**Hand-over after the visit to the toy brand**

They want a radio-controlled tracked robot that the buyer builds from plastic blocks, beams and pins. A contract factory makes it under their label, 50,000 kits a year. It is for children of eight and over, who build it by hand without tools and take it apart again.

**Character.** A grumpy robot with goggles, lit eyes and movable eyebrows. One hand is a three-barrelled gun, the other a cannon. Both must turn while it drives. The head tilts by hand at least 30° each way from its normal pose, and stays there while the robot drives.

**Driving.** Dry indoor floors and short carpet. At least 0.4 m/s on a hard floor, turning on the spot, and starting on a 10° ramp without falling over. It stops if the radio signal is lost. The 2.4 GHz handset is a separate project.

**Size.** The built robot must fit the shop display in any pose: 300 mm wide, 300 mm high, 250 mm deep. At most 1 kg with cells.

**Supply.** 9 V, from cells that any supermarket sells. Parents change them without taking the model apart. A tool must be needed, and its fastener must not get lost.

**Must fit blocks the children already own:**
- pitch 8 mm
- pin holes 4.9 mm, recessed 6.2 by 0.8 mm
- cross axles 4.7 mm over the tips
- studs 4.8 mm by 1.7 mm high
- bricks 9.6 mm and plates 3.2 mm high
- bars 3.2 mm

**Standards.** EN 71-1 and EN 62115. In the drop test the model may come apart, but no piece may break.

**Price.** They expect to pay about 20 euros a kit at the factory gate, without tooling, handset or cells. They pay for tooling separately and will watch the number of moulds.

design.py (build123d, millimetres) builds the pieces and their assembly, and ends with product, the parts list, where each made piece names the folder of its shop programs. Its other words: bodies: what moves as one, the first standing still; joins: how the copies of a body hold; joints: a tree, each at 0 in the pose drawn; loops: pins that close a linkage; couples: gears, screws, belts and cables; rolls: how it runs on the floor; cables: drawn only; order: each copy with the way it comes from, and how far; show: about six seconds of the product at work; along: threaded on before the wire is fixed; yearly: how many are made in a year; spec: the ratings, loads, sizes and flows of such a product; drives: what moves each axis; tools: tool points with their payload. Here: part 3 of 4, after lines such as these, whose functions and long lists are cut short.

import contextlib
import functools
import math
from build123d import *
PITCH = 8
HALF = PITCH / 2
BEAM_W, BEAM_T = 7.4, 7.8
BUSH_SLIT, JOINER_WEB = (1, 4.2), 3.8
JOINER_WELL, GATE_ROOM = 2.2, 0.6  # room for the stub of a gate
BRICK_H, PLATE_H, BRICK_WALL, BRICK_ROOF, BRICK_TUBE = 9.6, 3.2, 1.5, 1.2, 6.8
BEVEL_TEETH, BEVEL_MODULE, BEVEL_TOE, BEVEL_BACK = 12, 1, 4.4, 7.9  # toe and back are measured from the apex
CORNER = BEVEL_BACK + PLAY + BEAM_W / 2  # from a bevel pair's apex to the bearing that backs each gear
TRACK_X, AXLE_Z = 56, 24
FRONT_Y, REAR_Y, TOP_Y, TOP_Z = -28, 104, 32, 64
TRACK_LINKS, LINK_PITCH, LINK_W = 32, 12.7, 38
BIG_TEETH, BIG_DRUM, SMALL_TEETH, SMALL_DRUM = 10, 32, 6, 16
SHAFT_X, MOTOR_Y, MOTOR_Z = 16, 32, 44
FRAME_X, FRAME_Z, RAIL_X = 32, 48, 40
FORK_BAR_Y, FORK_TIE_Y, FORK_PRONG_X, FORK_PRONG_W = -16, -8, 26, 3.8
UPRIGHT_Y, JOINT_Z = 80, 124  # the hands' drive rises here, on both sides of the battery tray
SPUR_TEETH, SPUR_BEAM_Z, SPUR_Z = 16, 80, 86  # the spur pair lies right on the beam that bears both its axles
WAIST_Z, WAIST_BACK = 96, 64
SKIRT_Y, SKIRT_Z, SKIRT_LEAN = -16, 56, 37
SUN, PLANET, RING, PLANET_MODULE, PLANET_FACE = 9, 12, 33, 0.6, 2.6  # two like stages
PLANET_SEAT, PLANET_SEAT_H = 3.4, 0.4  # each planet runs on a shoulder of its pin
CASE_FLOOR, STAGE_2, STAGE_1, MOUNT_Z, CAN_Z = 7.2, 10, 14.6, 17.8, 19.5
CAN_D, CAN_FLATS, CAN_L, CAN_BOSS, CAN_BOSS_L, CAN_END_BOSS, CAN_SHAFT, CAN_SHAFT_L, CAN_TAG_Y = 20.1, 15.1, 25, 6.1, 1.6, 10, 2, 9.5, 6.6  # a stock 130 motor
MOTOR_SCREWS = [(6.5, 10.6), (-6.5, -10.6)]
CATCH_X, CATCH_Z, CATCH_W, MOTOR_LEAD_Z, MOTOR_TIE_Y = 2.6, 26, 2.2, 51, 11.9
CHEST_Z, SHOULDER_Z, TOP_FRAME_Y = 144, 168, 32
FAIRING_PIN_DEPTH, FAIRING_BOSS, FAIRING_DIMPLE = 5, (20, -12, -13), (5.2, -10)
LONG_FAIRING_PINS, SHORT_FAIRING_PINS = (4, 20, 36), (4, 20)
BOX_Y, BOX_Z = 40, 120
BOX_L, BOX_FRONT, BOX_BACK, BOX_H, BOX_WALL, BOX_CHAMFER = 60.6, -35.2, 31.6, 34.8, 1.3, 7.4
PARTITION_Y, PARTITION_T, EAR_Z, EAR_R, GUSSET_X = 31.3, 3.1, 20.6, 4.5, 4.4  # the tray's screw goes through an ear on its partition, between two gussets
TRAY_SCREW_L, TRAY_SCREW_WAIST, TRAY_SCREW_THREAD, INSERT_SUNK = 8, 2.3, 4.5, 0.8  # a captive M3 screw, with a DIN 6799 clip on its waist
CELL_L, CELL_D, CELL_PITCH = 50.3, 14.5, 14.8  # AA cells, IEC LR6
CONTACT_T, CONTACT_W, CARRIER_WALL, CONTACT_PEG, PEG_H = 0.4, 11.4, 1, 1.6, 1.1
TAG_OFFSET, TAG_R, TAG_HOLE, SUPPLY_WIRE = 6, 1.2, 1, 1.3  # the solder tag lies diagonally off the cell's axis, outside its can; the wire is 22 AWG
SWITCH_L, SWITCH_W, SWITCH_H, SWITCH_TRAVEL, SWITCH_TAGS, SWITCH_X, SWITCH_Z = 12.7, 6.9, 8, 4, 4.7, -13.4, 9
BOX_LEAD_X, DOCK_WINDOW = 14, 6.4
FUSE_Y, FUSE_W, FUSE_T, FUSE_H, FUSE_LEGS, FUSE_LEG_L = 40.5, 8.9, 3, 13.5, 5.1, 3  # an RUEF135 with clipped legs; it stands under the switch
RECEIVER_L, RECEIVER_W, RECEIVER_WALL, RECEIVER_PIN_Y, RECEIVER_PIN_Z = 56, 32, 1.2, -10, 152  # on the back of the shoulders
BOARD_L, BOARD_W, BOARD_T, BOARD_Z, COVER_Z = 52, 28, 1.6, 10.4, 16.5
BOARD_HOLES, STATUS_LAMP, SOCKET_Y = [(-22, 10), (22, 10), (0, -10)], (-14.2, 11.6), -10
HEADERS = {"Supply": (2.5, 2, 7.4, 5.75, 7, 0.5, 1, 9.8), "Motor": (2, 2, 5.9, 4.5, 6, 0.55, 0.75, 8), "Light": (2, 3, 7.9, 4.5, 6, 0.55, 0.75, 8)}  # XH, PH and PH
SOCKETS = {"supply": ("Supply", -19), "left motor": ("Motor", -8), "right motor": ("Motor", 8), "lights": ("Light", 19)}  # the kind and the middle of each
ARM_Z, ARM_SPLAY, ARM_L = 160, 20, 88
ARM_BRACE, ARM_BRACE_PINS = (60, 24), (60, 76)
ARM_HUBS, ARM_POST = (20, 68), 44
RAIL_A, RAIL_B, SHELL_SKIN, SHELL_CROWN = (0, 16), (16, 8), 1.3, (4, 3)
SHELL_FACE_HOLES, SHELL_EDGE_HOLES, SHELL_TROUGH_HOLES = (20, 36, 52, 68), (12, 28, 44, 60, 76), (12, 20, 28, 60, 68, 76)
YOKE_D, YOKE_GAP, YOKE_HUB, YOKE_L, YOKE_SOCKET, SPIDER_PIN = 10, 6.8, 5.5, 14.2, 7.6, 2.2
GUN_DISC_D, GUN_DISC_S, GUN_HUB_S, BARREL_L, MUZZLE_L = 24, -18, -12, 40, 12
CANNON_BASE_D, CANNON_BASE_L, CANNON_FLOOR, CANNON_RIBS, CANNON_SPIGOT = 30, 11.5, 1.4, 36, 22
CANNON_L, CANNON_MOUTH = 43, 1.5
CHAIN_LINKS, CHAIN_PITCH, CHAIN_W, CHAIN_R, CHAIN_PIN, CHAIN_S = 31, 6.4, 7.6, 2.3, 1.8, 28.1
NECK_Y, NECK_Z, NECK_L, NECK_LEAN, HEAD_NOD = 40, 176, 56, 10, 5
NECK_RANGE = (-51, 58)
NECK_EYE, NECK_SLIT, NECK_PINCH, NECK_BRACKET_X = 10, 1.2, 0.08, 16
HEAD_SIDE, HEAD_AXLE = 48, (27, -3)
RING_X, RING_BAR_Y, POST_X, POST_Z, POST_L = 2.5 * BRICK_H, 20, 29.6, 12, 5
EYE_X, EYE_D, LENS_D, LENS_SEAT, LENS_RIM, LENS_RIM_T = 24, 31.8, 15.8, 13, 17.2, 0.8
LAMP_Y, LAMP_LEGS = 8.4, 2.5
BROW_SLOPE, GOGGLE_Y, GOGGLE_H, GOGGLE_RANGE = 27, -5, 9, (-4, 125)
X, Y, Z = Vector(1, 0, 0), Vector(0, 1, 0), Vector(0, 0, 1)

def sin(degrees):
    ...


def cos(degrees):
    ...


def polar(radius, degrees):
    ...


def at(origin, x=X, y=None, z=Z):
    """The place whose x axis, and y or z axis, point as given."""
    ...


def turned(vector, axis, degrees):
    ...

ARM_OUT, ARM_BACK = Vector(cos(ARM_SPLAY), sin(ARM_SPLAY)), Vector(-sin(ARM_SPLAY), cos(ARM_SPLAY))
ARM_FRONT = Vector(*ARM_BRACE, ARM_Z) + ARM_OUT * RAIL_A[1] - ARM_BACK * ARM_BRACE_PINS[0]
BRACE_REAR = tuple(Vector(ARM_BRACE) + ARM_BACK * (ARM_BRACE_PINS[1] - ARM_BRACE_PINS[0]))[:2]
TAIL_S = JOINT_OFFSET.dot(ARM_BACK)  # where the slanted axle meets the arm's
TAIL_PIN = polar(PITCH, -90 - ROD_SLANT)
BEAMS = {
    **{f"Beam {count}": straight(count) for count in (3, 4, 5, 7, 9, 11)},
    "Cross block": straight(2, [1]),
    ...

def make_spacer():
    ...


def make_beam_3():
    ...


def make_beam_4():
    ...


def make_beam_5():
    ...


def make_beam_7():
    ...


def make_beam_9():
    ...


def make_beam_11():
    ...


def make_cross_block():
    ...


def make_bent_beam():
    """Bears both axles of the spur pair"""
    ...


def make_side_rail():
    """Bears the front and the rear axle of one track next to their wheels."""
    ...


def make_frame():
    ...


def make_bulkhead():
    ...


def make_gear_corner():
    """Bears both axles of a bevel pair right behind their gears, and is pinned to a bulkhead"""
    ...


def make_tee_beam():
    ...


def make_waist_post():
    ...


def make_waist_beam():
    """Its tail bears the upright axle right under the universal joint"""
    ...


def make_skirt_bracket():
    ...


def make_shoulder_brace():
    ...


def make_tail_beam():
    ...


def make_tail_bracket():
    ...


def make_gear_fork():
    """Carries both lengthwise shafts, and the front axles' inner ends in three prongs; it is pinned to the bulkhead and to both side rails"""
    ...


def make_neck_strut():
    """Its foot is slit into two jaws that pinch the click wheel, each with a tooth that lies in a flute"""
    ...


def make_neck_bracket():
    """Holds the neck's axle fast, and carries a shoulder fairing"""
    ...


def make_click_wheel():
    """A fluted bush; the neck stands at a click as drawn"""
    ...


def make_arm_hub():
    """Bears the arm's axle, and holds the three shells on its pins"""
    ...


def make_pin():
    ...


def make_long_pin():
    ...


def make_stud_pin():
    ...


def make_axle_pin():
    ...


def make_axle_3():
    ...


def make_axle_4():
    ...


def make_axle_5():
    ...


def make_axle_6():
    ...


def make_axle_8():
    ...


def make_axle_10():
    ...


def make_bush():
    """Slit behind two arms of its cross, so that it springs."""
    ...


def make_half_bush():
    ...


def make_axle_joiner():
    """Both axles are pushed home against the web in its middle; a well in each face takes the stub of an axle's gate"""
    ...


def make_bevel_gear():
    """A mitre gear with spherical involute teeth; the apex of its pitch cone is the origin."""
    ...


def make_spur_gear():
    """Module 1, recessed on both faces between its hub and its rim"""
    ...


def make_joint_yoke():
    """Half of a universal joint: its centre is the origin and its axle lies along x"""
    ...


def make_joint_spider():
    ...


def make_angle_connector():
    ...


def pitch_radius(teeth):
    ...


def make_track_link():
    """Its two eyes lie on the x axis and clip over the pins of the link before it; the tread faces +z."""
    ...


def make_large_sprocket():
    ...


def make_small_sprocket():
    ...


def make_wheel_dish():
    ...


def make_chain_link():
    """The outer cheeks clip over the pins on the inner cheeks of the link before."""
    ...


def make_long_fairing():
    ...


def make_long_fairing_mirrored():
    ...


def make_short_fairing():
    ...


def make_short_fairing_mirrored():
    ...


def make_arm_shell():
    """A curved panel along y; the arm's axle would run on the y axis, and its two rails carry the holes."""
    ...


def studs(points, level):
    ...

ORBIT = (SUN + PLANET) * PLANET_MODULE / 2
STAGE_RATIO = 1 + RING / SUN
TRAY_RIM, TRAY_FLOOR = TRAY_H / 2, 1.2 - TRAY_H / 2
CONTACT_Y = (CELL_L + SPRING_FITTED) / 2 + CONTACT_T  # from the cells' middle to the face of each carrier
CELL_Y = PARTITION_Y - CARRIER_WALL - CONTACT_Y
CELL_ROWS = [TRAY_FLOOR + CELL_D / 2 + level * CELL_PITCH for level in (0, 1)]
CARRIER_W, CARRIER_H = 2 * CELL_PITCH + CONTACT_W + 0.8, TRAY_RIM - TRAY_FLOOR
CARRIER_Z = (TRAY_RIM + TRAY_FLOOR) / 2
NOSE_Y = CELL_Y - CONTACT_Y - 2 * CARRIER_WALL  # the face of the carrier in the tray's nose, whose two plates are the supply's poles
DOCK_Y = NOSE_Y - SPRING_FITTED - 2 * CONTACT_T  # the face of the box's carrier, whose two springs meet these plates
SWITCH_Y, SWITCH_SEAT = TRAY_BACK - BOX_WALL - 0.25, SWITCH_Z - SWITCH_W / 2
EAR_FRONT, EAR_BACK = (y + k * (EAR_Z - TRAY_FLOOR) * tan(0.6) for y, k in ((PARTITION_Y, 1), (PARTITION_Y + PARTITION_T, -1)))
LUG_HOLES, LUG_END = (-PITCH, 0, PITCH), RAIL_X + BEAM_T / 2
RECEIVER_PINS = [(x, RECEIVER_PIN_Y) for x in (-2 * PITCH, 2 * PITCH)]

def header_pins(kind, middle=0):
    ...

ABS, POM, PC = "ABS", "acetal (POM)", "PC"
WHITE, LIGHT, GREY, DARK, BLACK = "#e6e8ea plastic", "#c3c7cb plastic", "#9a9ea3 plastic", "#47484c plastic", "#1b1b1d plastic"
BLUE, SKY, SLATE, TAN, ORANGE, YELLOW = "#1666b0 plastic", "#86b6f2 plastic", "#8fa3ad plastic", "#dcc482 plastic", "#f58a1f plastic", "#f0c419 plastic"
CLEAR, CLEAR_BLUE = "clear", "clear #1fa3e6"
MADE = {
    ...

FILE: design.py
    "Head back": ("head_back", ABS, DARK),
    "Neck cover": ("neck_cover", ABS, WHITE),
    "Face plate": ("face_plate", ABS, LIGHT),
    "Eye quarter": ("eye_quarter", ABS, SKY),
    "Eye lens": ("eye_lens", PC, CLEAR),
    "Nose": ("nose", POM, GREY),
    "Goggle": ("goggle", PC, CLEAR),
    "Eyebrow": ("eyebrow", ABS, DARK),
    "Gear case": ("gear_case", POM, "#6f747a plastic"),
    "Output carrier": ("output_carrier", "PA6", ORANGE),
    "Sun carrier": ("sun_carrier", POM, WHITE),
    "Planet": ("planet", "PA6", WHITE),
    "Pinion": ("pinion", POM, WHITE),
    "Motor mount": ("motor_mount", ABS, "#6f747a plastic"),
    "Motor shell": ("motor_shell", ABS, LIGHT),
    "Battery box": ("battery_box", ABS, LIGHT),
    "Battery tray": ("battery_tray", ABS, DARK),
    "Switch cover": ("switch_cover", ABS, DARK),
    "Contact carrier": ("contact_carrier", ABS, LIGHT),
    "Bridge contact": ("bridge_contact", "steel DC01", "nickel"),
    "End contact": ("end_contact", "steel DC01", "nickel"),
    "Cell spring": ("cell_spring", "spring steel", "nickel"),
    "Switch knob": ("switch_knob", ABS, ORANGE),
    "Receiver base": ("receiver_base", ABS, DARK),
    "Receiver cover": ("receiver_cover", ABS, LIGHT),
    "Receiver board": ("receiver_board", "FR4", "green"),
}
CAN = "small brushed DC motor 130, 9 V, 8500 rpm, 1.3 A stalled, with the stock shaft 2 x 9.5, suppressor capacitor and 0.5 A PTC"
SWITCH = "slide switch SPDT, 12.7 x 6.9, 4 mm travel, lever 4, 3 A"
BOUGHT = {
    "Can motor": {"bought": CAN, "material": "steel", "finish": "zinc steel", "grams": 17},
    "Can shaft": {"bought": CAN, "material": "steel", "finish": "steel", "grams": 0.3},
    "Switch body": {"bought": SWITCH, "material": "steel", "finish": "zinc steel", "grams": 1.5},
    "Switch lever": {"bought": SWITCH, "material": "pom", "finish": BLACK, "grams": 0.3},
    "Supply socket": {"bought": "JST XH header B2B-XH-A, 3 A", "material": "PA6", "finish": WHITE, "grams": 0.2},
    "Motor socket": {"bought": "JST PH header B2B-PH-K, 2 A", "material": "PA6", "finish": WHITE, "grams": 0.1},
    "Light socket": {"bought": "JST PH header B3B-PH-K, 2 A", "material": "PA6", "finish": WHITE, "grams": 0.15},
    "Supply plug": {"bought": "JST XH plug XHP-2 with crimped contacts, 3 A", "material": "PA6", "finish": WHITE, "grams": 0.25},
    "Motor plug": {"bought": "JST PH plug PHR-2 with crimped contacts, 2 A", "material": "PA6", "finish": WHITE, "grams": 0.1},
    "Light plug": {"bought": "JST PH plug PHR-3 with crimped contacts in its outer ways, 2 A", "material": "PA6", "finish": WHITE, "grams": 0.15},
    "Cell": {"bought": "CELL AA", "grams": 23},
    "Fuse": {"bought": "resettable fuse RUEF135, radial PTC, 1.35 A hold, 2.7 A trip, 30 V", "material": "epoxy", "finish": YELLOW, "grams": 0.5},
    "Cable tie": {"bought": "cable tie 2.5 x 100, nylon, 80 N", "material": "pa66", "finish": WHITE, "grams": 0.3, "flexible": True},
    "Insert": {"bought": "INSERT M3x4"},
    "Tray screw": {"bought": "captive pan head screw M3x8 with waisted shank", "material": "steel", "finish": "zinc steel", "grams": 0.7,
                   "threads": [{"male": True, "d": 3, "pitch": 0.5, "from": [0, 0, TRAY_SCREW_THREAD - TRAY_SCREW_L], "to": [0, 0, -TRAY_SCREW_L]}]},
    "Screw clip": {"bought": "DIN6799 2.3"},
    "Lamp": {"bought": "LED 3"},
    "Short screw": {"bought": "TAPPING 2.2x6.5"},
    "Long screw": {"bought": "TAPPING 2.2x13"},
}


def flat(points):
    return [(p[0], p[1], 0) for p in points]


def fairing_seats(pins, hand):
    return [(hand * HALF, -along, -FAIRING_PIN_DEPTH) for along in pins] + [(hand * FAIRING_BOSS[0], *FAIRING_BOSS[1:])]


# The middle of each pin hole, and of each length of a pin, by mould.
SEATS = {name.lower().replace(" ", "_"): flat(plan["holes"] + plan["side"]) for name, plan in BEAMS.items()} | {
    "angle_connector": [(0, 0, 0)],
    "long_fairing": fairing_seats(LONG_FAIRING_PINS, 1),
    "long_fairing_mirrored": fairing_seats(LONG_FAIRING_PINS, -1),
    "short_fairing": fairing_seats(SHORT_FAIRING_PINS, 1),
    "short_fairing_mirrored": fairing_seats(SHORT_FAIRING_PINS, -1),
    "arm_shell": [(0, s - ARM_L / 2, RAIL_A[1]) for s in (*SHELL_FACE_HOLES, *SHELL_EDGE_HOLES, HALF, ARM_L - HALF)],
    "gear_case": [(x, y, HALF) for x in (-PITCH, PITCH) for y in (-2 * PITCH, 2 * PITCH)],
    "battery_box": [(x, y, z) for x in (-RAIL_X, RAIL_X) for y in LUG_HOLES for z in (-PITCH, PITCH)],
    "receiver_base": [(x, y, HALF) for x, y in RECEIVER_PINS],
}
LIPS = {
    "pin": {(-HALF, 0, 0): "snap", (HALF, 0, 0): "snap"},
    "long_pin": {(-HALF, 0, 0): "snap", (HALF, 0, 0): "press", (3 * HALF, 0, 0): "snap"},
    "stud_pin": {(-HALF, 0, 0): "snap"},
    "axle_pin": {(-HALF, 0, 0): "snap"},
    "arm_hub": {(0, RAIL_A[1], 0): "snap", (0, -RAIL_A[1], 0): "snap", (-RAIL_A[1], 0, 0): "snap"},
}

# ---------------------------------------------------------------- the building manual
places, bodies, joins, order = {}, {"frame": []}, [], []
joints, couples, loops, drives, tools, cables = [], [], [], [], [], []
open_steps, holes_at, pins_at = [order], {}, {}
SIDES = {"left": 1, "right": -1}  # the robot's own; the gun is on +x


def numbers(vector):
    return [round(v, 4) + 0.0 for v in Vector(vector)]


def lay(piece, place, body="frame", on=(), how="press"):
    """Adds one copy, joined to the copies in on."""
    places.setdefault(piece, []).append(place)
    name = f"{piece}-{len(places[piece])}"
    bodies.setdefault(body, []).append(name)
    joins.extend([name, other, how] for other in on)
    mould = MADE.get(piece, [None])[0]
    spot = lambda point: (body, *(round(v + 0.013, 1) for v in (place * Pos(*point)).position))
    holes_at.update({spot(point): name for point in SEATS.get(mould, [])})
    pins_at.update({spot(point): (name, hold) for point, hold in LIPS.get(mould, {}).items()})
    return name


def step(names, way, travel=20, **more):
    open_steps[-1].append({"put": list(names), **({"from": numbers(way), "travel": travel} if way is not None else {}), **more})


def put(piece, place, way, body="frame", on=(), how="press", travel=20):
    name = lay(piece, place, body, on, how)
    step([name], way, travel)
    return name


def square_to(way):
    return way.cross(X if abs(way.X) < 0.9 else Y).normalized()


def pins(points, way, piece="Pin", deep=False, body="frame"):
    """Pushes pins in from way until their collars lie at the points; a deep one goes in by its long end."""
    names = [lay(piece, at(point, -way if deep else way, square_to(way)), body) for point in points]
    step(names, way)
    return names


def both(x, y, z):
    return [(x, y, z), (-x, y, z)]


@contextlib.contextmanager
def group(name, way, travel=20):
    """What is put inside is built aside, and then comes in as one."""
    open_steps.append([])
    yield
    order.append({"group": name, "steps": open_steps.pop()})
    step([f"@{name}"], way, travel)


def hinge(name, point, axis, on="frame", **more):
    joints.append({"name": name, "type": "hinge", "on": on, "moves": name, "at": numbers(point), "axis": numbers(axis), **more})


def couple(follows, drive, ratio, *between):
    couples.append({"follows": follows, "drive": drive, "ratio": ratio, "between": list(between)})


def meshed(axis, tooth, mate_axis):
    """Where a tooth of the mate points; each axis runs from the common apex toward its gear."""
    phase = math.degrees(math.atan2(mate_axis.cross(tooth).dot(axis), mate_axis.dot(tooth)))
    return turned(axis, mate_axis, 180 / BEVEL_TEETH - phase)


class Shaft:
    """A line of axles that turns as one body; stations are measured from origin along axis."""

    def __init__(self, body, origin, axis, arm):
        self.body, self.origin, self.axis, self.arm = body, Vector(origin), axis, arm
        self.axles, self.spans = [], []

    def place(self, station, facing=1):
        return at(self.origin + self.axis * station, self.arm, z=self.axis * facing)

    def axle(self, studs, middle, way, on=(), travel=None):
        name = put(f"Axle {studs}", at(self.origin + self.axis * middle, self.axis, self.arm), self.axis * way, self.body, on, travel=travel or studs * PITCH)
        self.axles.append(name)
        self.spans.append((middle, studs * HALF))
        return name

    def thread(self, piece, station, way, facing=1, travel=20):
        nearest = min(zip(self.axles, self.spans), key=lambda pair: abs(station - pair[1][0]) - pair[1][1])[0]
        return put(piece, self.place(station, facing), self.axis * way, self.body, [nearest], travel=travel)


def walk(path, pitch, count):
    """Hinge points one pitch apart round a closed path, and by how much the last link is too long."""
    hinges, k, ring = [path[0]], 0, path + path
    while len(hinges) <= count:
        while math.dist(ring[k + 1], hinges[-1]) < pitch:
            k += 1
        (ax, ay), (bx, by), (hx, hy) = ring[k], ring[k + 1], hinges[-1]
        a, b = (bx - ax) ** 2 + (by - ay) ** 2, (ax - hx) * (bx - ax) + (ay - hy) * (by - ay)
        t = (math.sqrt(b * b - a * ((ax - hx) ** 2 + (ay - hy) ** 2 - pitch**2)) - b) / a
        hinges.append((ax + t * (bx - ax), ay + t * (by - ay)))
    return hinges[:-1], k + t - len(path)


def closed_loop(path_for, low, high, pitch, count):
    """The hinges of a loop of links, with the slack at which it just closes."""
    for _ in range(30):
        hinges, over = walk(path_for((low + high) / 2), pitch, count)
        low, high = ((low + high) / 2, high) if over > 0 else (low, (low + high) / 2)
    return hinges


WHEELS = [((FRONT_Y, AXLE_Z), pitch_radius(BIG_TEETH)), ((TOP_Y, TOP_Z), pitch_radius(SMALL_TEETH)), ((REAR_Y, AXLE_Z), pitch_radius(BIG_TEETH))]


def track_path(sag):
    """The hinge line in y and z, from the very front up over the top wheel; both upper runs sag."""
    normals = []
    for (a, ra), (b, rb) in zip(WHEELS, WHEELS[1:] + WHEELS[:1]):
        normals.append(math.degrees(math.atan2(b[1] - a[1], b[0] - a[0]) + math.acos((ra - rb) / math.dist(a, b))))
    turns = [(180, normals[0]), (normals[0], normals[1]), (normals[1], -90), (-90, -180)]
    arcs = [[(c[0] + r * cos(start + (end - start) * i / 90), c[1] + r * sin(start + (end - start) * i / 90)) for i in range(91)] for (c, r), (start, end) in zip(WHEELS + WHEELS[:1], turns)]
    path = arcs[0]
    for arc, drop in zip(arcs[1:], (sag, sag, 0)):
        (ay, az), (by, bz) = path[-1], arc[0]
        path = path + [(ay + (by - ay) * i / 40, az + (bz - az) * i / 40 - drop * sin(4.5 * i) ** 2) for i in range(1, 40)] + arc
    return path[:-1]


def chain_path(drop):
    """Across and up from the arm's axle: over that axle, out between the outer shells and down in a bight."""
    path = [(-5.2, 6.9), (3, 6.9), (12, -0.3), (23, 1), (22.6, -14), (22.4, -30), (22.4, 12 - drop), (13, -drop), (-4, -drop), (-13.5, 12 - drop), (-13.5, -34), (-7.7, -16), (-6.5, 0)]
    for _ in range(4):
        path = [(a[0] + (b[0] - a[0]) * t, a[1] + (b[1] - a[1]) * t) for a, b in zip(path, path[1:] + path[:1]) for t in (0.25, 0.75)]
    return path


TRACK_HINGES = closed_loop(track_path, 0, 8, LINK_PITCH, TRACK_LINKS)
CHAIN_HINGES = closed_loop(chain_path, 55, 90, CHAIN_PITCH, CHAIN_LINKS)


def link_loop(piece, hinges, across):
    names = [lay(piece, at(a, across, (b - a).normalized())) for a, b in zip(hinges, hinges[1:] + hinges[:1])]
    joins.extend([a, b, "linked"] for a, b in zip(names, names[1:] + names[:1]))
    for batch in (names[:-1:2], names[1:-1:2], names[-1:]):
        step(batch, None, in_place="wound")


def notch_toward(wheel):
    """From a wheel's middle to the hinge that lies deepest in its wrap."""
    (y, z), radius = wheel
    hinge_y, hinge_z = min(TRACK_HINGES, key=lambda h: round(abs(math.dist(h, (y, z)) - radius), 2) - 1e-5 * math.dist(h, (TOP_Y, AXLE_Z)))
    return Vector(0, hinge_y - y, hinge_z - z).normalized()

def build_motor(side, k, arm):
    """One motor unit, with the axle and bevel gear on its output; arm is where that axle's cross points."""
    foot = Vector(k * SHAFT_X, MOTOR_Y, MOTOR_Z)
    spun = lambda z, angle, radius=0, bearing=0: Location(foot + Vector(*polar(radius, bearing), z), (0, 0, angle))
    case = put("Gear case", at(foot), None)
    angle, carrier_body, driven = math.degrees(math.atan2(arm.Y, arm.X)), f"{side} motor output", None
    for stage, (piece, level, sun_body) in enumerate((("Output carrier", STAGE_2, f"{side} sun carrier"), ("Sun carrier", STAGE_1, f"{side} rotor"))):
        carrier = put(piece, spun(0, angle), Z, carrier_body)
        if driven:
            couple(carrier_body, driven[0], STAGE_RATIO, carrier, driven[1])
        else:
            output = carrier
        planets = []
        for i in range(3):
            bearing, body = angle + 120 * i, f"{side} planet {3 * stage + i + 1}"
            planets.append(lay("Planet", spun(level + PLANET_SEAT_H + PLANET_FACE, bearing * (1 - RING / PLANET), ORBIT, bearing) * Rot(180, 0, 0), body))
            hinge(body, foot + Vector(*polar(ORBIT, bearing), level + PLANET_SEAT_H + PLANET_FACE / 2), Z, carrier_body)
            couple(body, carrier_body, -RING / PLANET, planets[-1], case)
        step(planets, Z)
        hinge(carrier_body, foot + Z * (level - 1 if stage else HALF), Z)
        driven, carrier_body, angle = (carrier_body, planets[0]), sun_body, 180 / SUN + angle * STAGE_RATIO
    with group(f"{side} can", Z):
        mount = put("Motor mount", at(foot), None)
        can, shaft = lay("Can motor", spun(CAN_Z, 0), on=[mount]), lay("Can shaft", spun(CAN_Z, 0), carrier_body)
        step([can, shaft], Z)
        pinion = put("Pinion", spun(CAN_Z - CAN_BOSS_L - GATE_ROOM - PLANET_FACE, angle), -Z, carrier_body, [shaft])
    hinge(carrier_body, foot + Z * CAN_Z, Z)
    couple(carrier_body, driven[0], STAGE_RATIO, pinion, driven[1])
    step([lay("Short screw", at(foot + Vector(x, y, CAN_Z))) for x, y in MOTOR_SCREWS], Z)
    step([lay("Cable tie", at(foot + Vector(0, MOTOR_TIE_Y, MOTOR_LEAD_Z), Z, z=-X))], None, in_place="tied")
    put("Motor shell", at(foot), Z, on=[mount], how="snap", travel=40)
    down = Shaft(f"{side} motor output", (k * SHAFT_X, MOTOR_Y, AXLE_Z), Z, arm)
    down.axle(3, 16, -1, [output])
    down.thread("Half bush", 18, -1)
    put("Gear corner", at(down.origin, Y, Z), -Z)
    drives.append({"joint": f"{side} track", "by": [can, shaft], "rated": 0.05, "peak": 0.15, "speed": 2340, "brake": False})
    return down.thread("Bevel gear", 0, -1)


def build_front_axle(side, k, shaft_gear):
    front = Shaft(f"{side} track", (0, FRONT_Y, AXLE_Z), k * X, -Y)
    gear = put("Bevel gear", front.place(SHAFT_X), -Y, front.body)
    front.axle(8, 32, 1, [gear], 70)
    front.thread("Bush", FRAME_X, 1, travel=40)
    hinge(front.body, (k * RAIL_X, FRONT_Y, AXLE_Z), X)
    couple(f"{side} shaft", front.body, -k, shaft_gear, gear)
    return front


def build_chassis():
    lengthwise = {side: Shaft(f"{side} shaft", (k * SHAFT_X, 0, AXLE_Z), Y, meshed(k * X, -Y, Y)) for side, k in SIDES.items()}
    mount_pins = [p for x in (SHAFT_X - PITCH, SHAFT_X + PITCH, FRAME_X) for p in both(x, 0, FRAME_Z)]
    put("Beam 9 light", at((-FRAME_X, 8, FRAME_Z), X, Z), None)
    pins([(x, 12, z) for x, _, z in mount_pins], Y)
    pins([(0, 12, FRAME_Z)], Y, "Long pin", deep=True)
    put("Beam 7 black", at((0, 16, FRAME_Z), Z, X), Y)
    motor_gears, gears, front_axles = {}, {}, {}
    for side, k in SIDES.items():
        with group(f"{side} motor", Y, 40):
            motor_gears[side] = build_motor(side, k, meshed(Y, lengthwise[side].arm, Z))
        put("Frame", at((k * FRAME_X, MOTOR_Y, FRAME_Z), Z, Y), Y, travel=45)
    pins(both(FRAME_X, 12, 32), -Y)
    put("Bulkhead", at((0, 8, AXLE_Z), X, Z), -Y)
    pins(both(8, 4, AXLE_Z), -Y)
    put("Gear fork", at((0, 0, AXLE_Z)), -Y)
    for side, k in SIDES.items():
        shaft = lengthwise[side]
        joiner = put("Axle joiner yellow", shaft.place(26), -Z, shaft.body)
        shaft.axle(6, 0.2, -1, [joiner], 60)
        gears[side, "front"] = shaft.thread("Bevel gear black", FRONT_Y, -1)
        gear = put("Bevel gear", shaft.place(MOTOR_Y), -Z, shaft.body)
        shaft.axle(6, 51.8, 1, [joiner, gear])
        couple(f"{side} motor output", shaft.body, -1, motor_gears[side], gear)
        shaft.thread("Half bush", 50, 1, travel=40)
        hinge(shaft.body, (k * SHAFT_X, 8, AXLE_Z), Y)
    pins([(x, 52, z) for x, _, z in mount_pins] + both(FRAME_X, 52, 32), Y)
    pins(both(SHAFT_X, 52, 32), Y, "Long pin")
    put("Beam 9 light", at((-FRAME_X, 56, FRAME_Z), X, Z), Y)
    put("Bulkhead", at((0, 56, AXLE_Z), X, Z), Y, travel=30)
    for side, k in SIDES.items():
        lengthwise[side].thread("Half bush", 62, 1)
        put("Gear corner", at((k * SHAFT_X, UPRIGHT_Y, AXLE_Z), -Y, Z), Y)
        gears[side, "rear"] = lengthwise[side].thread("Bevel gear", UPRIGHT_Y, 1, -1)
        out = k * X
        front_axles[side] = build_front_axle(side, k, gears[side, "front"])
        pins([(k * 36, y, z) for y in (16, 48) for z in (AXLE_Z, 56)], out)
        tie = pins([(k * 28, FORK_TIE_Y, AXLE_Z)], out, "Long pin")
        put("Spacer", at((k * FRAME_X, FORK_TIE_Y, AXLE_Z), Y, Z), out, on=tie)
        put("Side rail", at((k * RAIL_X, 0, AXLE_Z), Y, -Z), out, travel=35)
        put("Tee beam", at((k * RAIL_X, TOP_Y, TOP_Z - PITCH), Y, Z), out)
        pins([(k * 36, y, AXLE_Z) for y in (88, 96)], -out)
        put("Beam 3 black", at((k * FRAME_X, 88, AXLE_Z), Y, Z), -out)
    pins(both(RAIL_X, UPRIGHT_Y, 20), -Z)
    put("Beam 11 black", at((-RAIL_X, UPRIGHT_Y, 16)), -Z)
    pins(both(FRAME_X, 24, 76), Z, "Long pin")
    pins(both(FRAME_X, 40, 76), Z)
    for k in SIDES.values():
        put("Bent beam", at((k * FRAME_X, 16, SPUR_BEAM_Z), Y, -k * X), Z)
    return lengthwise, gears, front_axles


def build_wheels(side, k, front):
    out = k * X
    front.thread("Wheel dish", 47.9, 1, -1)
    wheel = front.thread("Large sprocket", TRACK_X, 1)
    for name, piece, studs, centre in (("top wheel", "Small sprocket", 4, WHEELS[1]), ("rear wheel", "Large sprocket", 5, WHEELS[2])):
        idler = Shaft(f"{side} {name}", (0, *centre[0]), out, notch_toward(centre))
        with group(f"{side} {name}", out, 45):
            idler.axle(studs, 64 - studs * HALF, 1)
            idler.thread(piece, TRACK_X, 1)
            idler.thread("Half bush", 46, -1, travel=30)
        keeper = idler.thread("Half bush", 66 - studs * PITCH, -1, travel=4.1)
        if name == "top wheel":  # this one comes in through the frame's window
            order[-1] = {"put": [keeper], "path": [numbers(move) for move in (out * -4.1, Z * -20, out * 50)]}
        hinge(idler.body, (k * RAIL_X, *centre[0]), X)
    return wheel


def build_upright(side, k, shaft, shaft_gear):
    """From the tail of a lengthwise shaft over a bevel pair and a spur pair to the upright axle, which carries the universal joint."""
    riser = Shaft(f"{side} riser", (k * SHAFT_X, UPRIGHT_Y, 0), Z, meshed(-Y, shaft.arm, Z))
    gear = put("Bevel gear", riser.place(AXLE_Z), Y, riser.body)
    riser.axle(10, 52, -1, [gear], 90)
    driver = riser.thread("Spur gear", SPUR_Z, 1)
    hinge(riser.body, (k * SHAFT_X, UPRIGHT_Y, AXLE_Z + CORNER), Z)
    couple(riser.body, shaft.body, 1, gear, shaft_gear)
    phase = math.degrees(math.atan2(k * riser.arm.Y, k * riser.arm.X))
    gap = 1.5 if k > 0 else 3.5  # the tooth gap that is in mesh sets how the hand stands
    upright = Shaft(f"{side} upright", (k * FRAME_X, UPRIGHT_Y, 0), Z, turned(-k * X, Z, gap * 360 / SPUR_TEETH - phase))
    with group(f"{side} upright", Z):
        upright.axle(5, JOINT_Z - YOKE_L + YOKE_SOCKET - 2.5 * PITCH + 0.1, 1)
        upright.thread("Half bush", SPUR_Z + HALF, -1)
        follower = upright.thread("Spur gear", SPUR_Z, -1)
    hinge(upright.body, (k * FRAME_X, UPRIGHT_Y, WAIST_Z), Z)
    couple(upright.body, riser.body, -1, follower, driver)
    return upright


def build_waist():
    pins(both(FRAME_X, 16, 84) + both(FRAME_X, WAIST_BACK, 84), Z)
    put("Beam 11 black", at((-RAIL_X, WAIST_BACK, 88)), Z)
    for k in SIDES.values():
        flat_on = lambda z: at((0, 0, z), k * X, Y)
        put("Waist post", flat_on(88), Z)
        pins([(k * RAIL_X, y, 92) for y in (24, WAIST_BACK)], Z, "Long pin")
        put("Waist beam white", flat_on(WAIST_Z), Z, travel=30)
        pins([(k * 24, 0, 100)], Z, "Long pin")
        put("Waist beam blue", flat_on(WAIST_Z + PITCH), Z)
    pins(both(8, 0, 92), -Z)
    with group("waist tie", -Z, 12):
        put("Cross block", at((8, 0, 88), Y), None)
        pins([(4, 8, 88)], -X, "Long pin grey")
        put("Cross block", at((-8, 0, 88), Y, X), -X)


BOX = Vector(0, BOX_Y, BOX_Z)


def cell_axis(column, level, y):
    return BOX + Vector((1 - column) * CELL_PITCH, y, CELL_ROWS[level])


def build_carrier(name, y, way, holder, contacts):
    """A carrier whose face lies at y and looks along way. Each contact is (level, columns, the columns that have a spring); a solder tag points to the nearest corner."""
    carrier = put("Contact carrier", at(BOX + Vector(0, y, CARRIER_Z), y=Z, x=Z.cross(way)), None, on=[holder], how="glue")
    for level, columns, sprung in contacts:
        centre = sum((cell_axis(column, level, y) for column in columns), Vector()) / len(columns)
        corner = X * (1 - columns[0]) + Z * (2 * level - 1)
        piece, along = ("Bridge contact", X) if columns[1:] else ("End contact", turned(corner, way, -45).normalized())
        with group(f"{name} {level} {columns[0]}", way):  # soldered before it meets the plastic
            plate = put(piece, at(centre, along, z=way), None, on=[carrier])  # the pegs are then heat-staked; they are drawn as moulded
            for column in sprung:
                put("Cell spring", at(cell_axis(column, level, y) + way * CONTACT_T, X, z=way), way, on=[plate], how="solder")


def build_battery_box():
    box = put("Battery box", at(BOX), None)
    put("Insert", at(BOX + Vector(0, BOX_BACK - INSERT_SUNK, EAR_Z), X, z=Y), Y, on=[box])  # it is melted in
    with group("dock contacts", Y, 75):
        build_carrier("dock contact", DOCK_Y, Y, box, [(1, [0], [0]), (1, [2], [2])])


def build_battery_tray():
    """The lower three cells are in series from -x to +x, the upper three back again; both layers lie alike, so that no spring stands over a cell."""
    tray = put("Battery tray", at(BOX), None)
    for name, y, way, contacts in (("rear contact", CELL_Y + CONTACT_Y, -Y, [(0, [0], []), (0, [1, 2], [1]), (1, [0, 1], [1]), (1, [2], [])]),
                                   ("front contact", CELL_Y - CONTACT_Y, Y, [(0, [0, 1], [0]), (0, [2], [2]), (1, [0], [0]), (1, [1, 2], [2])]),
                                   ("nose contact", NOSE_Y, -Y, [(1, [0], []), (1, [2], [])])):
        with group(f"{name}s", Z, 35):
            build_carrier(name, y, way, tray, contacts)
    put("Fuse", at(BOX + Vector(SWITCH_X, FUSE_Y, TRAY_FLOOR), Y), Z, on=[tray], how="glue", travel=35)
    front = BOX + Vector(SWITCH_X, SWITCH_Y, SWITCH_Z)
    lever_at = front - X * SWITCH_TRAVEL / 2
    switch, lever = lay("Switch body", at(front, X, z=Y)), lay("Switch lever", at(lever_at, X, z=Y), "switch")
    step([switch, lever], Z)
    put("Switch knob", at(lever_at + Y * 1.9, X, z=Y), Y, "switch", [lever])
    joints.append({"name": "switch", "type": "slide", "on": "frame", "moves": "switch", "at": numbers(front), "axis": [1, 0, 0], "range": [0, SWITCH_TRAVEL], "holds_by": [switch, lever]})
    put("Switch cover", at(BOX + Z * TRAY_RIM), Z, on=[tray], how="snap")
    screw = put("Tray screw", at(BOX + Vector(0, EAR_BACK + 0.03, EAR_Z), X, z=Y), Y)
    put("Screw clip", at(BOX + Vector(0, EAR_FRONT - 0.1, EAR_Z), Z, z=-Y), Z, on=[screw], how="snap")
    for level in (0, 1):
        for column, plus in enumerate((Y, -Y, Y)):
            put("Cell", at(cell_axis(column, level, CELL_Y) + plus * (CONTACT_Y - CONTACT_T - CELL_L), X, z=plus), Z, travel=35)


RECEIVER = at((0, TOP_FRAME_Y + 20, RECEIVER_PIN_Z - RECEIVER_PIN_Y), -X, Z)


def on_board(x, height=0):
    return RECEIVER * Pos(x, SOCKET_Y, BOARD_Z + BOARD_T + height)


def build_receiver():
    put("Receiver base", RECEIVER, None)
    with group("receiver board", Y):
        board = put("Receiver board", RECEIVER * Pos(0, 0, BOARD_Z), None)
        sockets = [lay(f"{kind} socket", on_board(x), on=[board], how="solder") for kind, x in SOCKETS.values()]
        step(sockets, Y)
    put("Receiver cover", RECEIVER, Y)
    step([lay("Long screw", RECEIVER * Pos(x, y, COVER_Z)) for x, y in BOARD_HOLES], Y)
    return sockets


def put_fairing(piece, k, root, across, face, way):
    """A fairing whose tip points away from root, square to across and face; k = -1 takes the mirrored one."""
    return put(piece if k > 0 else f"{piece} mirrored", at(root, across * k, z=face), way)


def build_torso():
    pins([p for y in (32, 48) for p in both(RAIL_X, y, 108)], Z)
    with group("battery box", Z, 30):
        build_battery_box()
    put("Beam 7 dark", at((-24, 0, 112)), Z)
    pins(both(16, 0, 116), Z, "Long pin")
    put("Beam 7 dark", at((-24, 0, 120)), Z)
    put("Frame", at((0, 0, CHEST_Z), X, Z), Z)
    pins(both(16, 0, 164), Z)
    put("Beam 7 black", at((-24, 0, SHOULDER_Z)), Z)
    pins(both(8, 4, 160), Y)
    for k in SIDES.values():
        put("Beam 3 black", at((k * 8, 8, 144), Z, X), Y)
    for k in SIDES.values():
        pins([(k * RAIL_X, y, 132) for y in (32, 40)], Z, "Long pin")
        put("Beam 5 dark", at((k * RAIL_X, 16, 136), Y), Z)
        put("Shoulder brace", at((0, 0, 144), k * X, Y), Z)
        pins([(k * RAIL_X, y, 148) for y in (16, 48)] + [(k * x, y, 148) for x, y in (ARM_BRACE, BRACE_REAR)], Z, "Long pin")
        put("Shoulder brace", at((0, 0, 152), k * X, Y), Z)
    put("Beam 11 black", at((-RAIL_X, 16, 160)), Z)
    with group("receiver hanger", Z):
        put("Beam 11 black", at((-RAIL_X, 48, 160)), None)
        pins(both(PITCH, 48, RECEIVER_PIN_Z + HALF), -Z)
        for k in SIDES.values():
            put("Cross block", at((k * PITCH, 48, RECEIVER_PIN_Z), k * X, Y), -Z)
        pins(both(16, 52, RECEIVER_PIN_Z), Y)
    pins(both(24, 16, 164), Z, "Long pin")
    pins(both(24, 48, 164), Z)
    put("Frame", at((0, TOP_FRAME_Y, SHOULDER_Z)), Z)
    for k in SIDES.values():
        pins([(k * 28, 0, z) for z in (136, 152)], k * X)
        put_fairing("Flank fairing", k, (k * 28, -FAIRING_PIN_DEPTH, 172), k * X, -Y, k * X)


def on_arm(k, across, along, up):
    point = ARM_FRONT + ARM_OUT * across + ARM_BACK * along + Z * up
    return Vector(k * point.X, point.Y, point.Z)


def build_arm(side, k, lower_pin):
    """The arm with its axle and hand, and the slanted drive under its tail; gives the universal joint's centre and upper pin, and that drive."""
    out, back = Vector(k * ARM_OUT.X, ARM_OUT.Y), Vector(k * ARM_BACK.X, ARM_BACK.Y)
    spot = functools.partial(on_arm, k)
    front, joint = spot(0, 0, 0), Vector(k * FRAME_X, UPRIGHT_Y, JOINT_Z)
    apex = spot(0, TAIL_S, 0)
    rise = (apex - joint).normalized()
    upper_pin = lower_pin.cross(rise).normalized()
    arm = meshed(-rise, upper_pin, -back)
    arm = max((turned(arm, back, 30 * i) for i in range(12)), key=out.dot)
    hand = Shaft(f"{side} hand", front, back, arm)
    rod = Shaft(f"{side} rod", apex, rise, upper_pin)
    shell = lambda across, up: at(spot(0, ARM_L / 2, 0), across, z=up)
    put("Arm hub", at(spot(0, ARM_HUBS[0], 0), out, Z), None)
    put("Arm shell light", shell(Z, -out), -out)
    put("Arm hub", at(spot(0, ARM_HUBS[1], 0), out, Z), out)
    hand.axle(8, 11.7, -1)
    hand.thread("Bush", CHAIN_S, 1, travel=24)
    hand.axle(10, 83.5 + JOINER_WEB, 1, [hand.thread("Axle joiner yellow", 43.6 + JOINER_WEB / 2, 1, travel=7)])
    hand.thread("Bush", 12, -1, travel=40)
    hand.thread("Bush", 76, 1, travel=60)
    lower = put("Arm shell dark", shell(out, -Z), -Z)
    if k > 0:
        link_loop("Chain link", [spot(x, CHAIN_S, z) for x, z in CHAIN_HINGES], back)
    filler, first = ("Beam 7 dark", 36) if k > 0 else ("Beam 11 black", HALF)  # the gun's belt comes out in front of it
    put(filler, at(spot(RAIL_B[0], first, 0), back), Z)
    ties = pins([spot(RAIL_B[0], s, HALF) for s in (SHELL_TROUGH_HOLES[3 if k > 0 else 0], SHELL_TROUGH_HOLES[-1])], Z, "Long pin", deep=True)
    joins.extend([tie, lower, "snap"] for tie in ties)
    put("Arm shell light", shell(out, Z), Z, on=ties, how="snap")
    pins([spot(0, ARM_L, z) for z in (-RAIL_A[1], RAIL_A[1])], back)
    put("Tail beam", at(spot(0, ARM_L + HALF, 0), out, Z), back, travel=40)
    pins([spot(TAIL_PIN[0], ARM_L + PITCH, TAIL_PIN[1])], back)
    put("Tail bracket", at(spot(0, ARM_L + 3 * HALF, 0), back, -rise), back, travel=35)
    hand_gear = hand.thread("Bevel gear", TAIL_S, 1, -1)
    rod_gear = put("Bevel gear", rod.place(0, -1), back, rod.body)
    slanted = put("Axle 4 light", at(joint + rise * (YOKE_L - YOKE_SOCKET + 2 * PITCH - 0.1), rise, upper_pin), -rise, rod.body, [rod_gear], travel=30)
    put("Joint yoke", at(joint, rise, upper_pin), -rise, rod.body, [slanted])
    hinge(rod.body, apex - rise * CORNER, rise)
    hinge(hand.body, spot(0, ARM_HUBS[0], 0), -back)
    couple(hand.body, rod.body, 1, hand_gear, rod_gear)
    if k > 0:
        build_gun(hand)
        stem = put("Axle pin", at(spot(-RAIL_A[1], SHELL_EDGE_HOLES[0], -HALF), -Z, back), -Z)
        put("Angle connector black", at(spot(-RAIL_A[1], SHELL_EDGE_HOLES[0], -16), Z, z=back), -Z, on=[stem])
        put("Axle pin", at(spot(-RAIL_A[1], SHELL_EDGE_HOLES[0] + HALF, -16), back, Z), back, travel=8)
    else:
        hand.thread("Half bush", 6, -1, travel=30)
        hand.thread("Gun disc", -2, -1)
        up = arm.cross(back)
        base = put("Cannon base", at(spot(0, -0.3, 0), up, z=-back), -back, hand.body, hand.axles[:1])
        cone = put("Cannon cone", at(spot(0, -0.3 - CANNON_BASE_L, 0), up, z=-back), -back, hand.body, [base], "snap")
        tools.append({"on": cone, "at": numbers(spot(0, -CANNON_BASE_L - CANNON_L, 0)), "payload_kg": 0})
    return joint, upper_pin, rod


def build_gun(hand):
    forward = -hand.axis
    hand.thread("Bush black", 4, -1, travel=30)
    hand.thread("Bush black", -4, -1)
    hub = hand.thread("Gun hub", GUN_HUB_S, -1, -1)
    for place in PolarLocations(2 * PITCH, 3).locations:
        spoke = Plane(hand.place(GUN_HUB_S, -1) * place)
        connector = put("Angle connector", at(spoke.origin, -spoke.x_dir, z=spoke.y_dir), spoke.x_dir, hand.body, [hub])
        for way in (spoke.y_dir, -spoke.y_dir):
            put("Trim", at(spoke.origin + way * BEAM_T / 2, forward, z=way), way, hand.body, [connector], travel=6)
    disc = hand.thread("Gun disc", GUN_DISC_S, -1, -1)
    tools.append({"on": disc, "at": numbers(hand.place(GUN_DISC_S - BARREL_L - PITCH).position), "payload_kg": 0})
    for place in PolarLocations(PITCH, 3, 30).locations:
        seat = (hand.place(GUN_DISC_S, -1) * place * Pos(0, 0, 1.2)).position
        socket = put("Barrel socket", at(seat, Z, z=forward), forward, hand.body, [disc])
        bar = put("Barrel", at(seat - forward * 1.5, forward), forward, hand.body, [socket])
        put("Muzzle", at(seat + forward * (BARREL_L - 5.5), Z, z=forward), forward, hand.body, [bar])


NECK_FOOT = Vector(0, NECK_Y, NECK_Z)
NECK_UP, NECK_FRONT = turned(Z, X, -NECK_LEAN), turned(-Y, X, -NECK_LEAN)
HEAD_BACK, HEAD_UP = turned(Y, X, HEAD_NOD), turned(Z, X, HEAD_NOD)


def head(x, y, z):
    return NECK_FOOT + NECK_UP * NECK_L + X * x + HEAD_BACK * (y - HEAD_AXLE[0]) + HEAD_UP * (z - HEAD_AXLE[1])


def build_head():
    edge, body = HEAD_SIDE / 2 - HALF, "neck"
    outward = lambda k, x, y, z: at(head(k * x, y, z), HEAD_BACK, z=k * X)
    facing = lambda x, y, z, along=X: at(head(x, y, z), along, z=-HEAD_BACK)
    rings = [put("Head ring", outward(1, RING_X, 0, 0), None, body)]
    spindle = Shaft(body, head(0, *HEAD_AXLE), X, HEAD_BACK)  # keyed in the strut and both rings, so the head moves with the neck
    spindle.axle(8, 0, -1, rings, 12)
    spindle.thread("Bush", 8, -1, travel=45)
    strut = put("Neck strut", at(NECK_FOOT, NECK_UP, NECK_FRONT), -X, body, spindle.axles, travel=40)
    spindle.thread("Bush", -8, -1, travel=30)
    studs_on_neck = pins([NECK_FOOT + NECK_UP * s + NECK_FRONT * HALF for s in (16, 32)], NECK_FRONT, "Stud pin", body=body)
    plate = put("Plate 2x4", at(NECK_FOOT + NECK_UP * 24 + NECK_FRONT * HALF, NECK_UP, z=NECK_FRONT), NECK_FRONT, body, studs_on_neck)
    put("Neck cover", at(NECK_FOOT + NECK_UP * 24 + NECK_FRONT * (HALF + PLATE_H), NECK_UP, z=NECK_FRONT), NECK_FRONT, body, [plate])
    layers = [("Brick", 1.5 * BRICK_H), ("Brick", BRICK_H / 2), ("Plate", PLATE_H / 2)]
    last = []
    for z in (edge, -edge):  # the bottom row is open for the neck, so its middle is of single studs at front and back
        outer = put("Brick 1x6", outward(1, layers[0][1], HEAD_SIDE / 2, z), -X, body, rings, travel=3)
        ends = []
        for size, y in [("1x6", HEAD_SIDE / 2)] if z > 0 else [("1x1", HALF), ("1x1", HEAD_SIDE - HALF)]:
            name = outer
            for piece, k, x in [(p, 1, x) for p, x in layers[1:]] + [("Double plate", 1, 0)] + [(p, -1, x) for p, x in layers[:0:-1]]:
                name = put(f"{piece} {size}", outward(k, x, y, z), -X, body, [name])
            ends.append(name)
        last.append(put("Brick 1x6", outward(-1, layers[0][1], HEAD_SIDE / 2, z), -X, body, ends))
    rings.append(put("Head ring mirrored", outward(-1, RING_X, 0, 0), -X, body, last + spindle.axles))
    for ring, k in zip(rings, (1, -1)):
        for up in (HEAD_UP, -HEAD_UP):
            put("Head corner", at(head(k * (RING_X + BRICK_H), HEAD_SIDE / 2, 0) + up * edge, up.cross(k * X), up), k * X, body, [ring])
        put("Head side", outward(k, RING_X + BRICK_H, HEAD_SIDE / 2 + HALF, 0), k * X, body, [ring])
    put("Head back", at(head(0, HEAD_SIDE, 0), X, z=HEAD_BACK), HEAD_BACK, body, rings)
    with group("face", -HEAD_BACK, 25):
        face = put("Face plate", facing(0, PLATE_H, 0), None, body, rings)
        for x in (EYE_X, -EYE_X):
            put("Lamp", facing(x, LAMP_Y, 0, HEAD_UP), HEAD_BACK, body, [face])
            put("Eye lens", facing(x, PLATE_H, 0), -HEAD_BACK, body, [face])
            for i in range(4):
                put("Eye quarter", facing(x, PLATE_H, 0, turned(X, HEAD_BACK, 45 + 90 * i)), -HEAD_BACK, body, [face])
        nose = put("Nose", facing(0, PLATE_H, 0), -HEAD_BACK, body, [face])
    for (side, k), ring in zip(SIDES.items(), rings):
        brow = put("Eyebrow", at(head(k * POST_X, 0, edge), HEAD_BACK, X * cos(BROW_SLOPE) + HEAD_UP * k * sin(BROW_SLOPE)), -HEAD_BACK, f"{side} eyebrow")
        hinge(f"{side} eyebrow", head(k * POST_X, HALF, edge), k * HEAD_BACK, body, holds_by=[brow, ring])
        goggle = put("Goggle", facing(k * HALF, GOGGLE_Y, 0, k * X), -HEAD_BACK, f"{side} goggle")
        joins.append([goggle, nose, "snap"])
        hinge(f"{side} goggle", head(k * HALF, GOGGLE_Y, 0), -k * HEAD_UP, body, range=list(GOGGLE_RANGE), holds_by=[goggle, nose])
    pivot = Shaft("frame", NECK_FOOT, X, Y)
    with group("neck pivot", X, 30):
        pivot.axle(5, 0, 1)
        wheel = pivot.thread("Click wheel", 0, 1, travel=30)
    for k in SIDES.values():
        pivot.thread("Bush black", k * PITCH, k)
        put("Neck bracket", at(NECK_FOOT + X * k * NECK_BRACKET_X, Y, Z), k * X, on=pivot.axles)
    # A click lets go at about 0.13 N m; the head's weight asks 0.05 at the ends of the range, and a start or a stop 0.02 more.
    hinge(body, NECK_FOOT, X, range=list(NECK_RANGE), holds_by=[strut, wheel])


def build_fairings():
    pins(both(24, -4, 160), -Y)
    with group("chest", -Y):
        put("Beam 5 dark", at((0, -16, 136), Z, Y), None)
        pins([(4, -16, z) for z in (152, SHOULDER_Z)], X, "Long pin", deep=True)
        for k in SIDES.values():
            put_fairing("Chest fairing", k, (k * HALF, -FAIRING_PIN_DEPTH - 16, 172), k * X, -Y, k * X)
    down, face = turned(-Z, X, -SKIRT_LEAN), turned(-Y, X, -SKIRT_LEAN)
    pivot = Vector(0, SKIRT_Y, SKIRT_Z)
    root = pivot - down * LONG_FAIRING_PINS[0] + face * FAIRING_PIN_DEPTH
    boss = root - down * FAIRING_BOSS[1] + face * FAIRING_BOSS[2]
    with group("skirt", -Y, 30):
        put("Beam 4 dark", at(pivot + down * 16, down, face), None)
        pins([pivot + X * HALF + down * s for s in (16, 32)], X, "Long pin", deep=True)
        put_fairing("Flank fairing", 1, root + X * HALF, X, face, X)
        pins([pivot + X * HALF], -X, "Long pin")
        put("Skirt bracket", at((0, 0, 0), Y, Z), -X)
        put_fairing("Flank fairing", -1, root - X * HALF, -X, face, -X)
        pins([boss + X * x - face * HALF for x in (-24, 24)], -face)
        put("Beam 7 black", at(boss - X * 24 - face * PITCH, X, z=face), -face)
    for k in SIDES.values():
        with group(f"shoulder {'+-'[k < 0]}x", -Y):
            put_fairing("Shoulder fairing", -k, (k * 12, 36, 189), -Y, Z, None)
            pins([(k * NECK_BRACKET_X, 36, 184)], Y)


lengthwise, gears, front_axles = build_chassis()
wheels = {side: build_wheels(side, k, front_axles[side]) for side, k in SIDES.items()}
uprights = {side: build_upright(side, k, lengthwise[side], gears[side, "rear"]) for side, k in SIDES.items()}
build_waist()
lower_yokes = {side: put("Joint yoke", at(upright.place(JOINT_Z).position, -Z, upright.arm), Z, upright.body, upright.axles) for side, upright in uprights.items()}
build_torso()
with group("receiver", Y):
    sockets = build_receiver()
with group("head", Z, 30):
    build_head()
for k in SIDES.values():  # two pins lock each neck bracket in the shoulder frame
    pins([(k * 28, y, SHOULDER_Z) for y in (NECK_Y - 2 * PITCH, NECK_Y)], k * X, "Long pin grey", deep=True)
for side, k in SIDES.items():
    lower_yoke, lower_pin = lower_yokes[side], uprights[side].arm
    with group(f"{side} arm", Z):
        joint, upper_pin, rod = build_arm(side, k, lower_pin)
        spider = put("Joint spider", at(joint, lower_pin, upper_pin), -rod.axis, f"{side} spider")
    joins.append([spider, lower_yoke, "snap"])
    hinge(f"{side} spider", joint, lower_pin, f"{side} upright")
    loops.append({"between": [f"{side} spider", rod.body], "at": numbers(joint + upper_pin * (YOKE_GAP + YOKE_D) / 4), "axis": numbers(upper_pin)})
stem = pins([on_arm(-1, -RAIL_A[1], ARM_POST, -HALF)], -Z, "Long pin")  # the post under the cannon's arm
for drop, hold in ((PITCH, "press"), (2 * PITCH, "snap")):
    put("Spacer", at(on_arm(-1, -RAIL_A[1], ARM_POST, -drop)), -Z, on=stem, how=hold)
build_fairings()
step([lay(f"{kind} plug", on_board(x), on=[header]) for (kind, x), header in zip(SOCKETS.values(), sockets)], Y)
with group("battery tray", Y, 90):  # the cells are changed this way too: one captive screw, and no plug
    build_battery_tray()
for k in SIDES.values():
    link_loop("Track link", [Vector(k * TRACK_X, y, z) for y, z in TRACK_HINGES], X)
for spot, (pin, hold) in pins_at.items():
    if spot in holes_at and [pin, holes_at[spot], hold] not in joins:
        joins.append([pin, holes_at[spot], hold])


def wire(colour, diameter, *points):
    """Each point is (place, direction) on the frame, or (place, direction, body)."""
    through = [[body[0] if body else "frame", numbers(place), numbers(Vector(way).normalized())] for place, way, *body in points]
    cables.append({"d": diameter, "finish": f"{colour} plastic", "through": through})


def into_plug(name, pin):
    """The last stretch of a lead: it comes from behind into the first (0) or the last (1) way of its plug."""
    kind, middle = SOCKETS[name]
    end = on_board(header_pins(kind, middle)[-pin], HEADERS[kind][-1]).position
    return (end + Y * 2, -Y), (end, -Y)


def lay_wires():
    boxed = lambda *points: [(BOX + Vector(place), way) for place, way in points]
    tag, corner, floor = CELL_PITCH + TAG_OFFSET, CARRIER_W / 2 + 0.8, TRAY_FLOOR + 0.8
    low, high, off = CELL_ROWS[0] - TAG_OFFSET, CELL_ROWS[1] + TAG_OFFSET, CONTACT_T + SUPPLY_WIRE / 2
    front, rear, nose, dock = CELL_Y - CONTACT_Y + off, CELL_Y + CONTACT_Y - off, NOSE_Y - SUPPLY_WIRE / 2, DOCK_Y + off
    tag_y, tag_z, behind_wall = SWITCH_Y - SWITCH_H - 2, SWITCH_Z + 0.8, PARTITION_Y + PARTITION_T + 0.8
    fuse_leg = lambda k: (SWITCH_X + 0.9, FUSE_Y + k * FUSE_LEGS / 2, TRAY_FLOOR + FUSE_H + FUSE_LEG_L - 1)
    wire("blue", SUPPLY_WIRE, *boxed(((tag, rear, low), -Y), ((corner, rear - 5, floor), -Y), ((corner, front + 6, floor), -Y), ((corner + 0.2, front + 1, -4), Z), ((tag + 0.5, front, high), Z)))
    wire("red", SUPPLY_WIRE, *boxed(((-tag, rear, high), -X), ((-corner, PARTITION_Y, high - 0.5), Y), ((-tag, behind_wall, 11), Y - Z), ((-19, behind_wall + 0.2, 4.5), -Z), ((SWITCH_X - 3, behind_wall + 0.2, 0.5), X), (fuse_leg(-1), Y)))
    wire("red", SUPPLY_WIRE, *boxed((fuse_leg(1), Z), ((SWITCH_X, FUSE_Y - 2, 3.8), -Y), ((SWITCH_X, tag_y - 0.2, 5.6), Z), ((SWITCH_X, tag_y, SWITCH_Z - 0.8), Z)))
    wire("red", SUPPLY_WIRE, *boxed(((SWITCH_X - SWITCH_TAGS, tag_y, tag_z), -X), ((-corner, PARTITION_Y + 1, 10.6), -Y), ((-corner - 0.2, rear - 1, 5), -Z), ((-corner, rear - 6, floor), -Y), ((-corner, front + 8, floor), -Y),
                                    ((-corner - 0.2, front + 2, -4), Z), ((-corner - 0.2, front + 1, high - 4), Z), ((-corner, NOSE_Y + 1, high), -Y), ((-tag, nose - CONTACT_T, high), X)))
    wire("black", SUPPLY_WIRE, *boxed(((-tag, front, low), -X), ((-corner, NOSE_Y + 1, low + 1), Z - Y), ((-tag, nose, -5), Z), ((-16, nose, CARRIER_Z), X), ((16, nose, CARRIER_Z), X), ((corner - 0.2, nose, 6), Z), ((tag + 0.5, nose - CONTACT_T, high), Z)))
    gap, roof = BOX_FRONT + BOX_WALL + SUPPLY_WIRE / 2, BOX_H / 2 + SUPPLY_WIRE / 2 + 0.1
    for pin, (colour, k) in enumerate((("black", 1), ("red", -1))):  # each is led round the carrier's edge and held behind it, which takes any pull
        x = BOX_LEAD_X + k * SUPPLY_WIRE / 2
        wire(colour, SUPPLY_WIRE, *boxed(((k * tag, dock, high), k * X), ((k * corner, DOCK_Y - 0.5, high - 1), -Y), ((k * (tag - 1), gap, 12), -k * X), ((x + k * 2, gap, 12.5), -k * X), ((x, gap + 0.15, BOX_H / 2 - 1), Z),
                                         ((x, gap + 4, roof + 0.6), Y), ((x, 0, roof), Y), ((x, BOX_BACK, roof + 1), Y), ((x + 3, BOX_BACK + 10, 26), Z)), *into_plug("supply", pin))
    lead_z = MOTOR_Z + MOTOR_LEAD_Z
    for side, k in SIDES.items():  # up beside the battery box, clear of the tray's way out
        for pin, (colour, tag) in enumerate((("red", 1), ("black", -1))):
            aside = 0.6 - 1.2 * pin
            start = Vector(k * SHAFT_X + aside, MOTOR_Y + tag * CAN_TAG_Y + 0.75, MOTOR_Z + CAN_Z + CAN_L + 1)
            wire(colour, 1.1, (start, Z), ((start.X, start.Y + 3.3, lead_z), Y), ((start.X, 54, lead_z), Y), ((k * 27, 65 + aside, lead_z + 2), k * X), ((k * 32.5, 66 + aside, 104), Z),
                 ((k * 32.5, 66 + aside, 136), Z), ((k * 26, 66 + aside, 141), -k * X), ((k * 13 + aside, 74, 142), Y - k * X), ((k * 9 + aside, 80, 147), Z), *into_plug(f"{side} motor", pin))
    leg = lambda x, z: (head(x, LAMP_Y + 2, z), HEAD_BACK, "neck")
    inward = lambda k, x, z: (head(k * x, 15, z), -k * X, "neck")
    up = LAMP_LEGS / 2 + 0.6
    wire("white", 0.9, leg(EYE_X, up), inward(1, 19, up), (head(-19, 15, up), -X, "neck"), (head(-EYE_X, LAMP_Y + 2, up), -HEAD_BACK, "neck"))
    for pin, (colour, k) in enumerate((("red", 1), ("black", -1))):  # the loop behind the receiver pays out as the neck leans forward
        behind = lambda s, x: (NECK_FOOT + NECK_UP * s - NECK_FRONT * 7 + X * x, -NECK_UP, "neck")
        wire(colour, 0.9, leg(k * EYE_X, -up), (head(k * 19, 15, -5), -k * X - HEAD_UP, "neck"), (head(k * 8, 24, -10), HEAD_BACK, "neck"), behind(34, k * 3), behind(22, k * 0.6),
             ((k * 0.6 - 3, 60, 186), Y), ((k * 0.6 - 8, 82, 184), Y), ((k * 0.6 - 14, 94, 168), -Z), ((k - 18, 84, 153), -Y), *into_plug("lights", pin))


lay_wires()


def driving(turns):
    """Both front wheels make so many turns; the links carry the idle wheels along."""
    ratios = {"track": 1, "rear wheel": 1, "top wheel": BIG_TEETH / SMALL_TEETH}
    return {f"{side} {wheel}": 360 * turns * ratio for side in SIDES for wheel, ratio in ratios.items()}


def copies(piece, shape):
    return [place * shape for place in places[piece]]


if __name__ == "__main__":
    assembly = Compound(children=[
        *copies("Spacer", make_spacer()),  # Spacer
        *copies("Beam 3 black", make_beam_3()),  # Beam 3 black
        *copies("Beam 4 dark", make_beam_4()),  # Beam 4 dark
        *copies("Beam 5 dark", make_beam_5()),  # Beam 5 dark
        *copies("Beam 7 dark", make_beam_7()),  # Beam 7 dark
        *copies("Beam 7 black", make_beam_7()),  # Beam 7 black
        *copies("Beam 9 light", make_beam_9()),  # Beam 9 light
        *copies("Beam 11 black", make_beam_11()),  # Beam 11 black
        *copies("Cross block", make_cross_block()),  # Cross block
        *copies("Bent beam", make_bent_beam()),  # Bent beam
        *copies("Side rail", make_side_rail()),  # Side rail
        *copies("Frame", make_frame()),  # Frame
        *copies("Bulkhead", make_bulkhead()),  # Bulkhead
        *copies("Gear corner", make_gear_corner()),  # Gear corner
        *copies("Gear fork", make_gear_fork()),  # Gear fork
        *copies("Tee beam", make_tee_beam()),  # Tee beam
        *copies("Waist post", make_waist_post()),  # Waist post
        *copies("Waist beam white", make_waist_beam()),  # Waist beam white
        *copies("Waist beam blue", make_waist_beam()),  # Waist beam blue
        *copies("Skirt bracket", make_skirt_bracket()),  # Skirt bracket

        *copies("Shoulder brace", make_shoulder_brace()),  # Shoulder brace
        *copies("Tail beam", make_tail_beam()),  # Tail beam
        *copies("Tail bracket", make_tail_bracket()),  # Tail bracket
        *copies("Neck strut", make_neck_strut()),  # Neck strut
        *copies("Neck bracket", make_neck_bracket()),  # Neck bracket
        *copies("Click wheel", make_click_wheel()),  # Click wheel
        *copies("Arm hub", make_arm_hub()),  # Arm hub
        *copies("Pin", make_pin()),  # Pin
        *copies("Long pin", make_long_pin()),  # Long pin
        *copies("Long pin grey", make_long_pin()),  # Long pin grey
        *copies("Stud pin", make_stud_pin()),  # Stud pin
        *copies("Axle pin", make_axle_pin()),  # Axle pin
        *copies("Axle 3", make_axle_3()),  # Axle 3
        *copies("Axle 4", make_axle_4()),  # Axle 4
        *copies("Axle 4 light", make_axle_4()),  # Axle 4 light
        *copies("Axle 5", make_axle_5()),  # Axle 5
        *copies("Axle 6", make_axle_6()),  # Axle 6
        *copies("Axle 8", make_axle_8()),  # Axle 8
        *copies("Axle 10", make_axle_10()),  # Axle 10
        *copies("Bush", make_bush()),  # Bush
        *copies("Bush black", make_bush()),  # Bush black
        *copies("Half bush", make_half_bush()),  # Half bush
        *copies("Axle joiner yellow", make_axle_joiner()),  # Axle joiner yellow
        *copies("Bevel gear", make_bevel_gear()),  # Bevel gear
        *copies("Bevel gear black", make_bevel_gear()),  # Bevel gear black
        *copies("Spur gear", make_spur_gear()),  # Spur gear
        *copies("Joint yoke", make_joint_yoke()),  # Joint yoke
        *copies("Joint spider", make_joint_spider()),  # Joint spider
        *copies("Angle connector", make_angle_connector()),  # Angle connector
        *copies("Angle connector black", make_angle_connector()),  # Angle connector black
        *copies("Large sprocket", make_large_sprocket()),  # Large sprocket
        *copies("Small sprocket", make_small_sprocket()),  # Small sprocket
        *copies("Track link", make_track_link()),  # Track link
        *copies("Wheel dish", make_wheel_dish()),  # Wheel dish
        *copies("Chain link", make_chain_link()),  # Chain link
        *copies("Flank fairing", make_long_fairing()),  # Flank fairing
        *copies("Flank fairing mirrored", make_long_fairing_mirrored()),  # Flank fairing mirrored
        *copies("Shoulder fairing", make_long_fairing()),  # Shoulder fairing
        *copies("Shoulder fairing mirrored", make_long_fairing_mirrored()),  # Shoulder fairing mirrored
        *copies("Chest fairing", make_short_fairing()),  # Chest fairing
        *copies("Chest fairing mirrored", make_short_fairing_mirrored()),  # Chest fairing mirrored
        *copies("Arm shell light", make_arm_shell()),  # Arm shell light
        *copies("Arm shell dark", make_arm_shell()),  # Arm shell dark
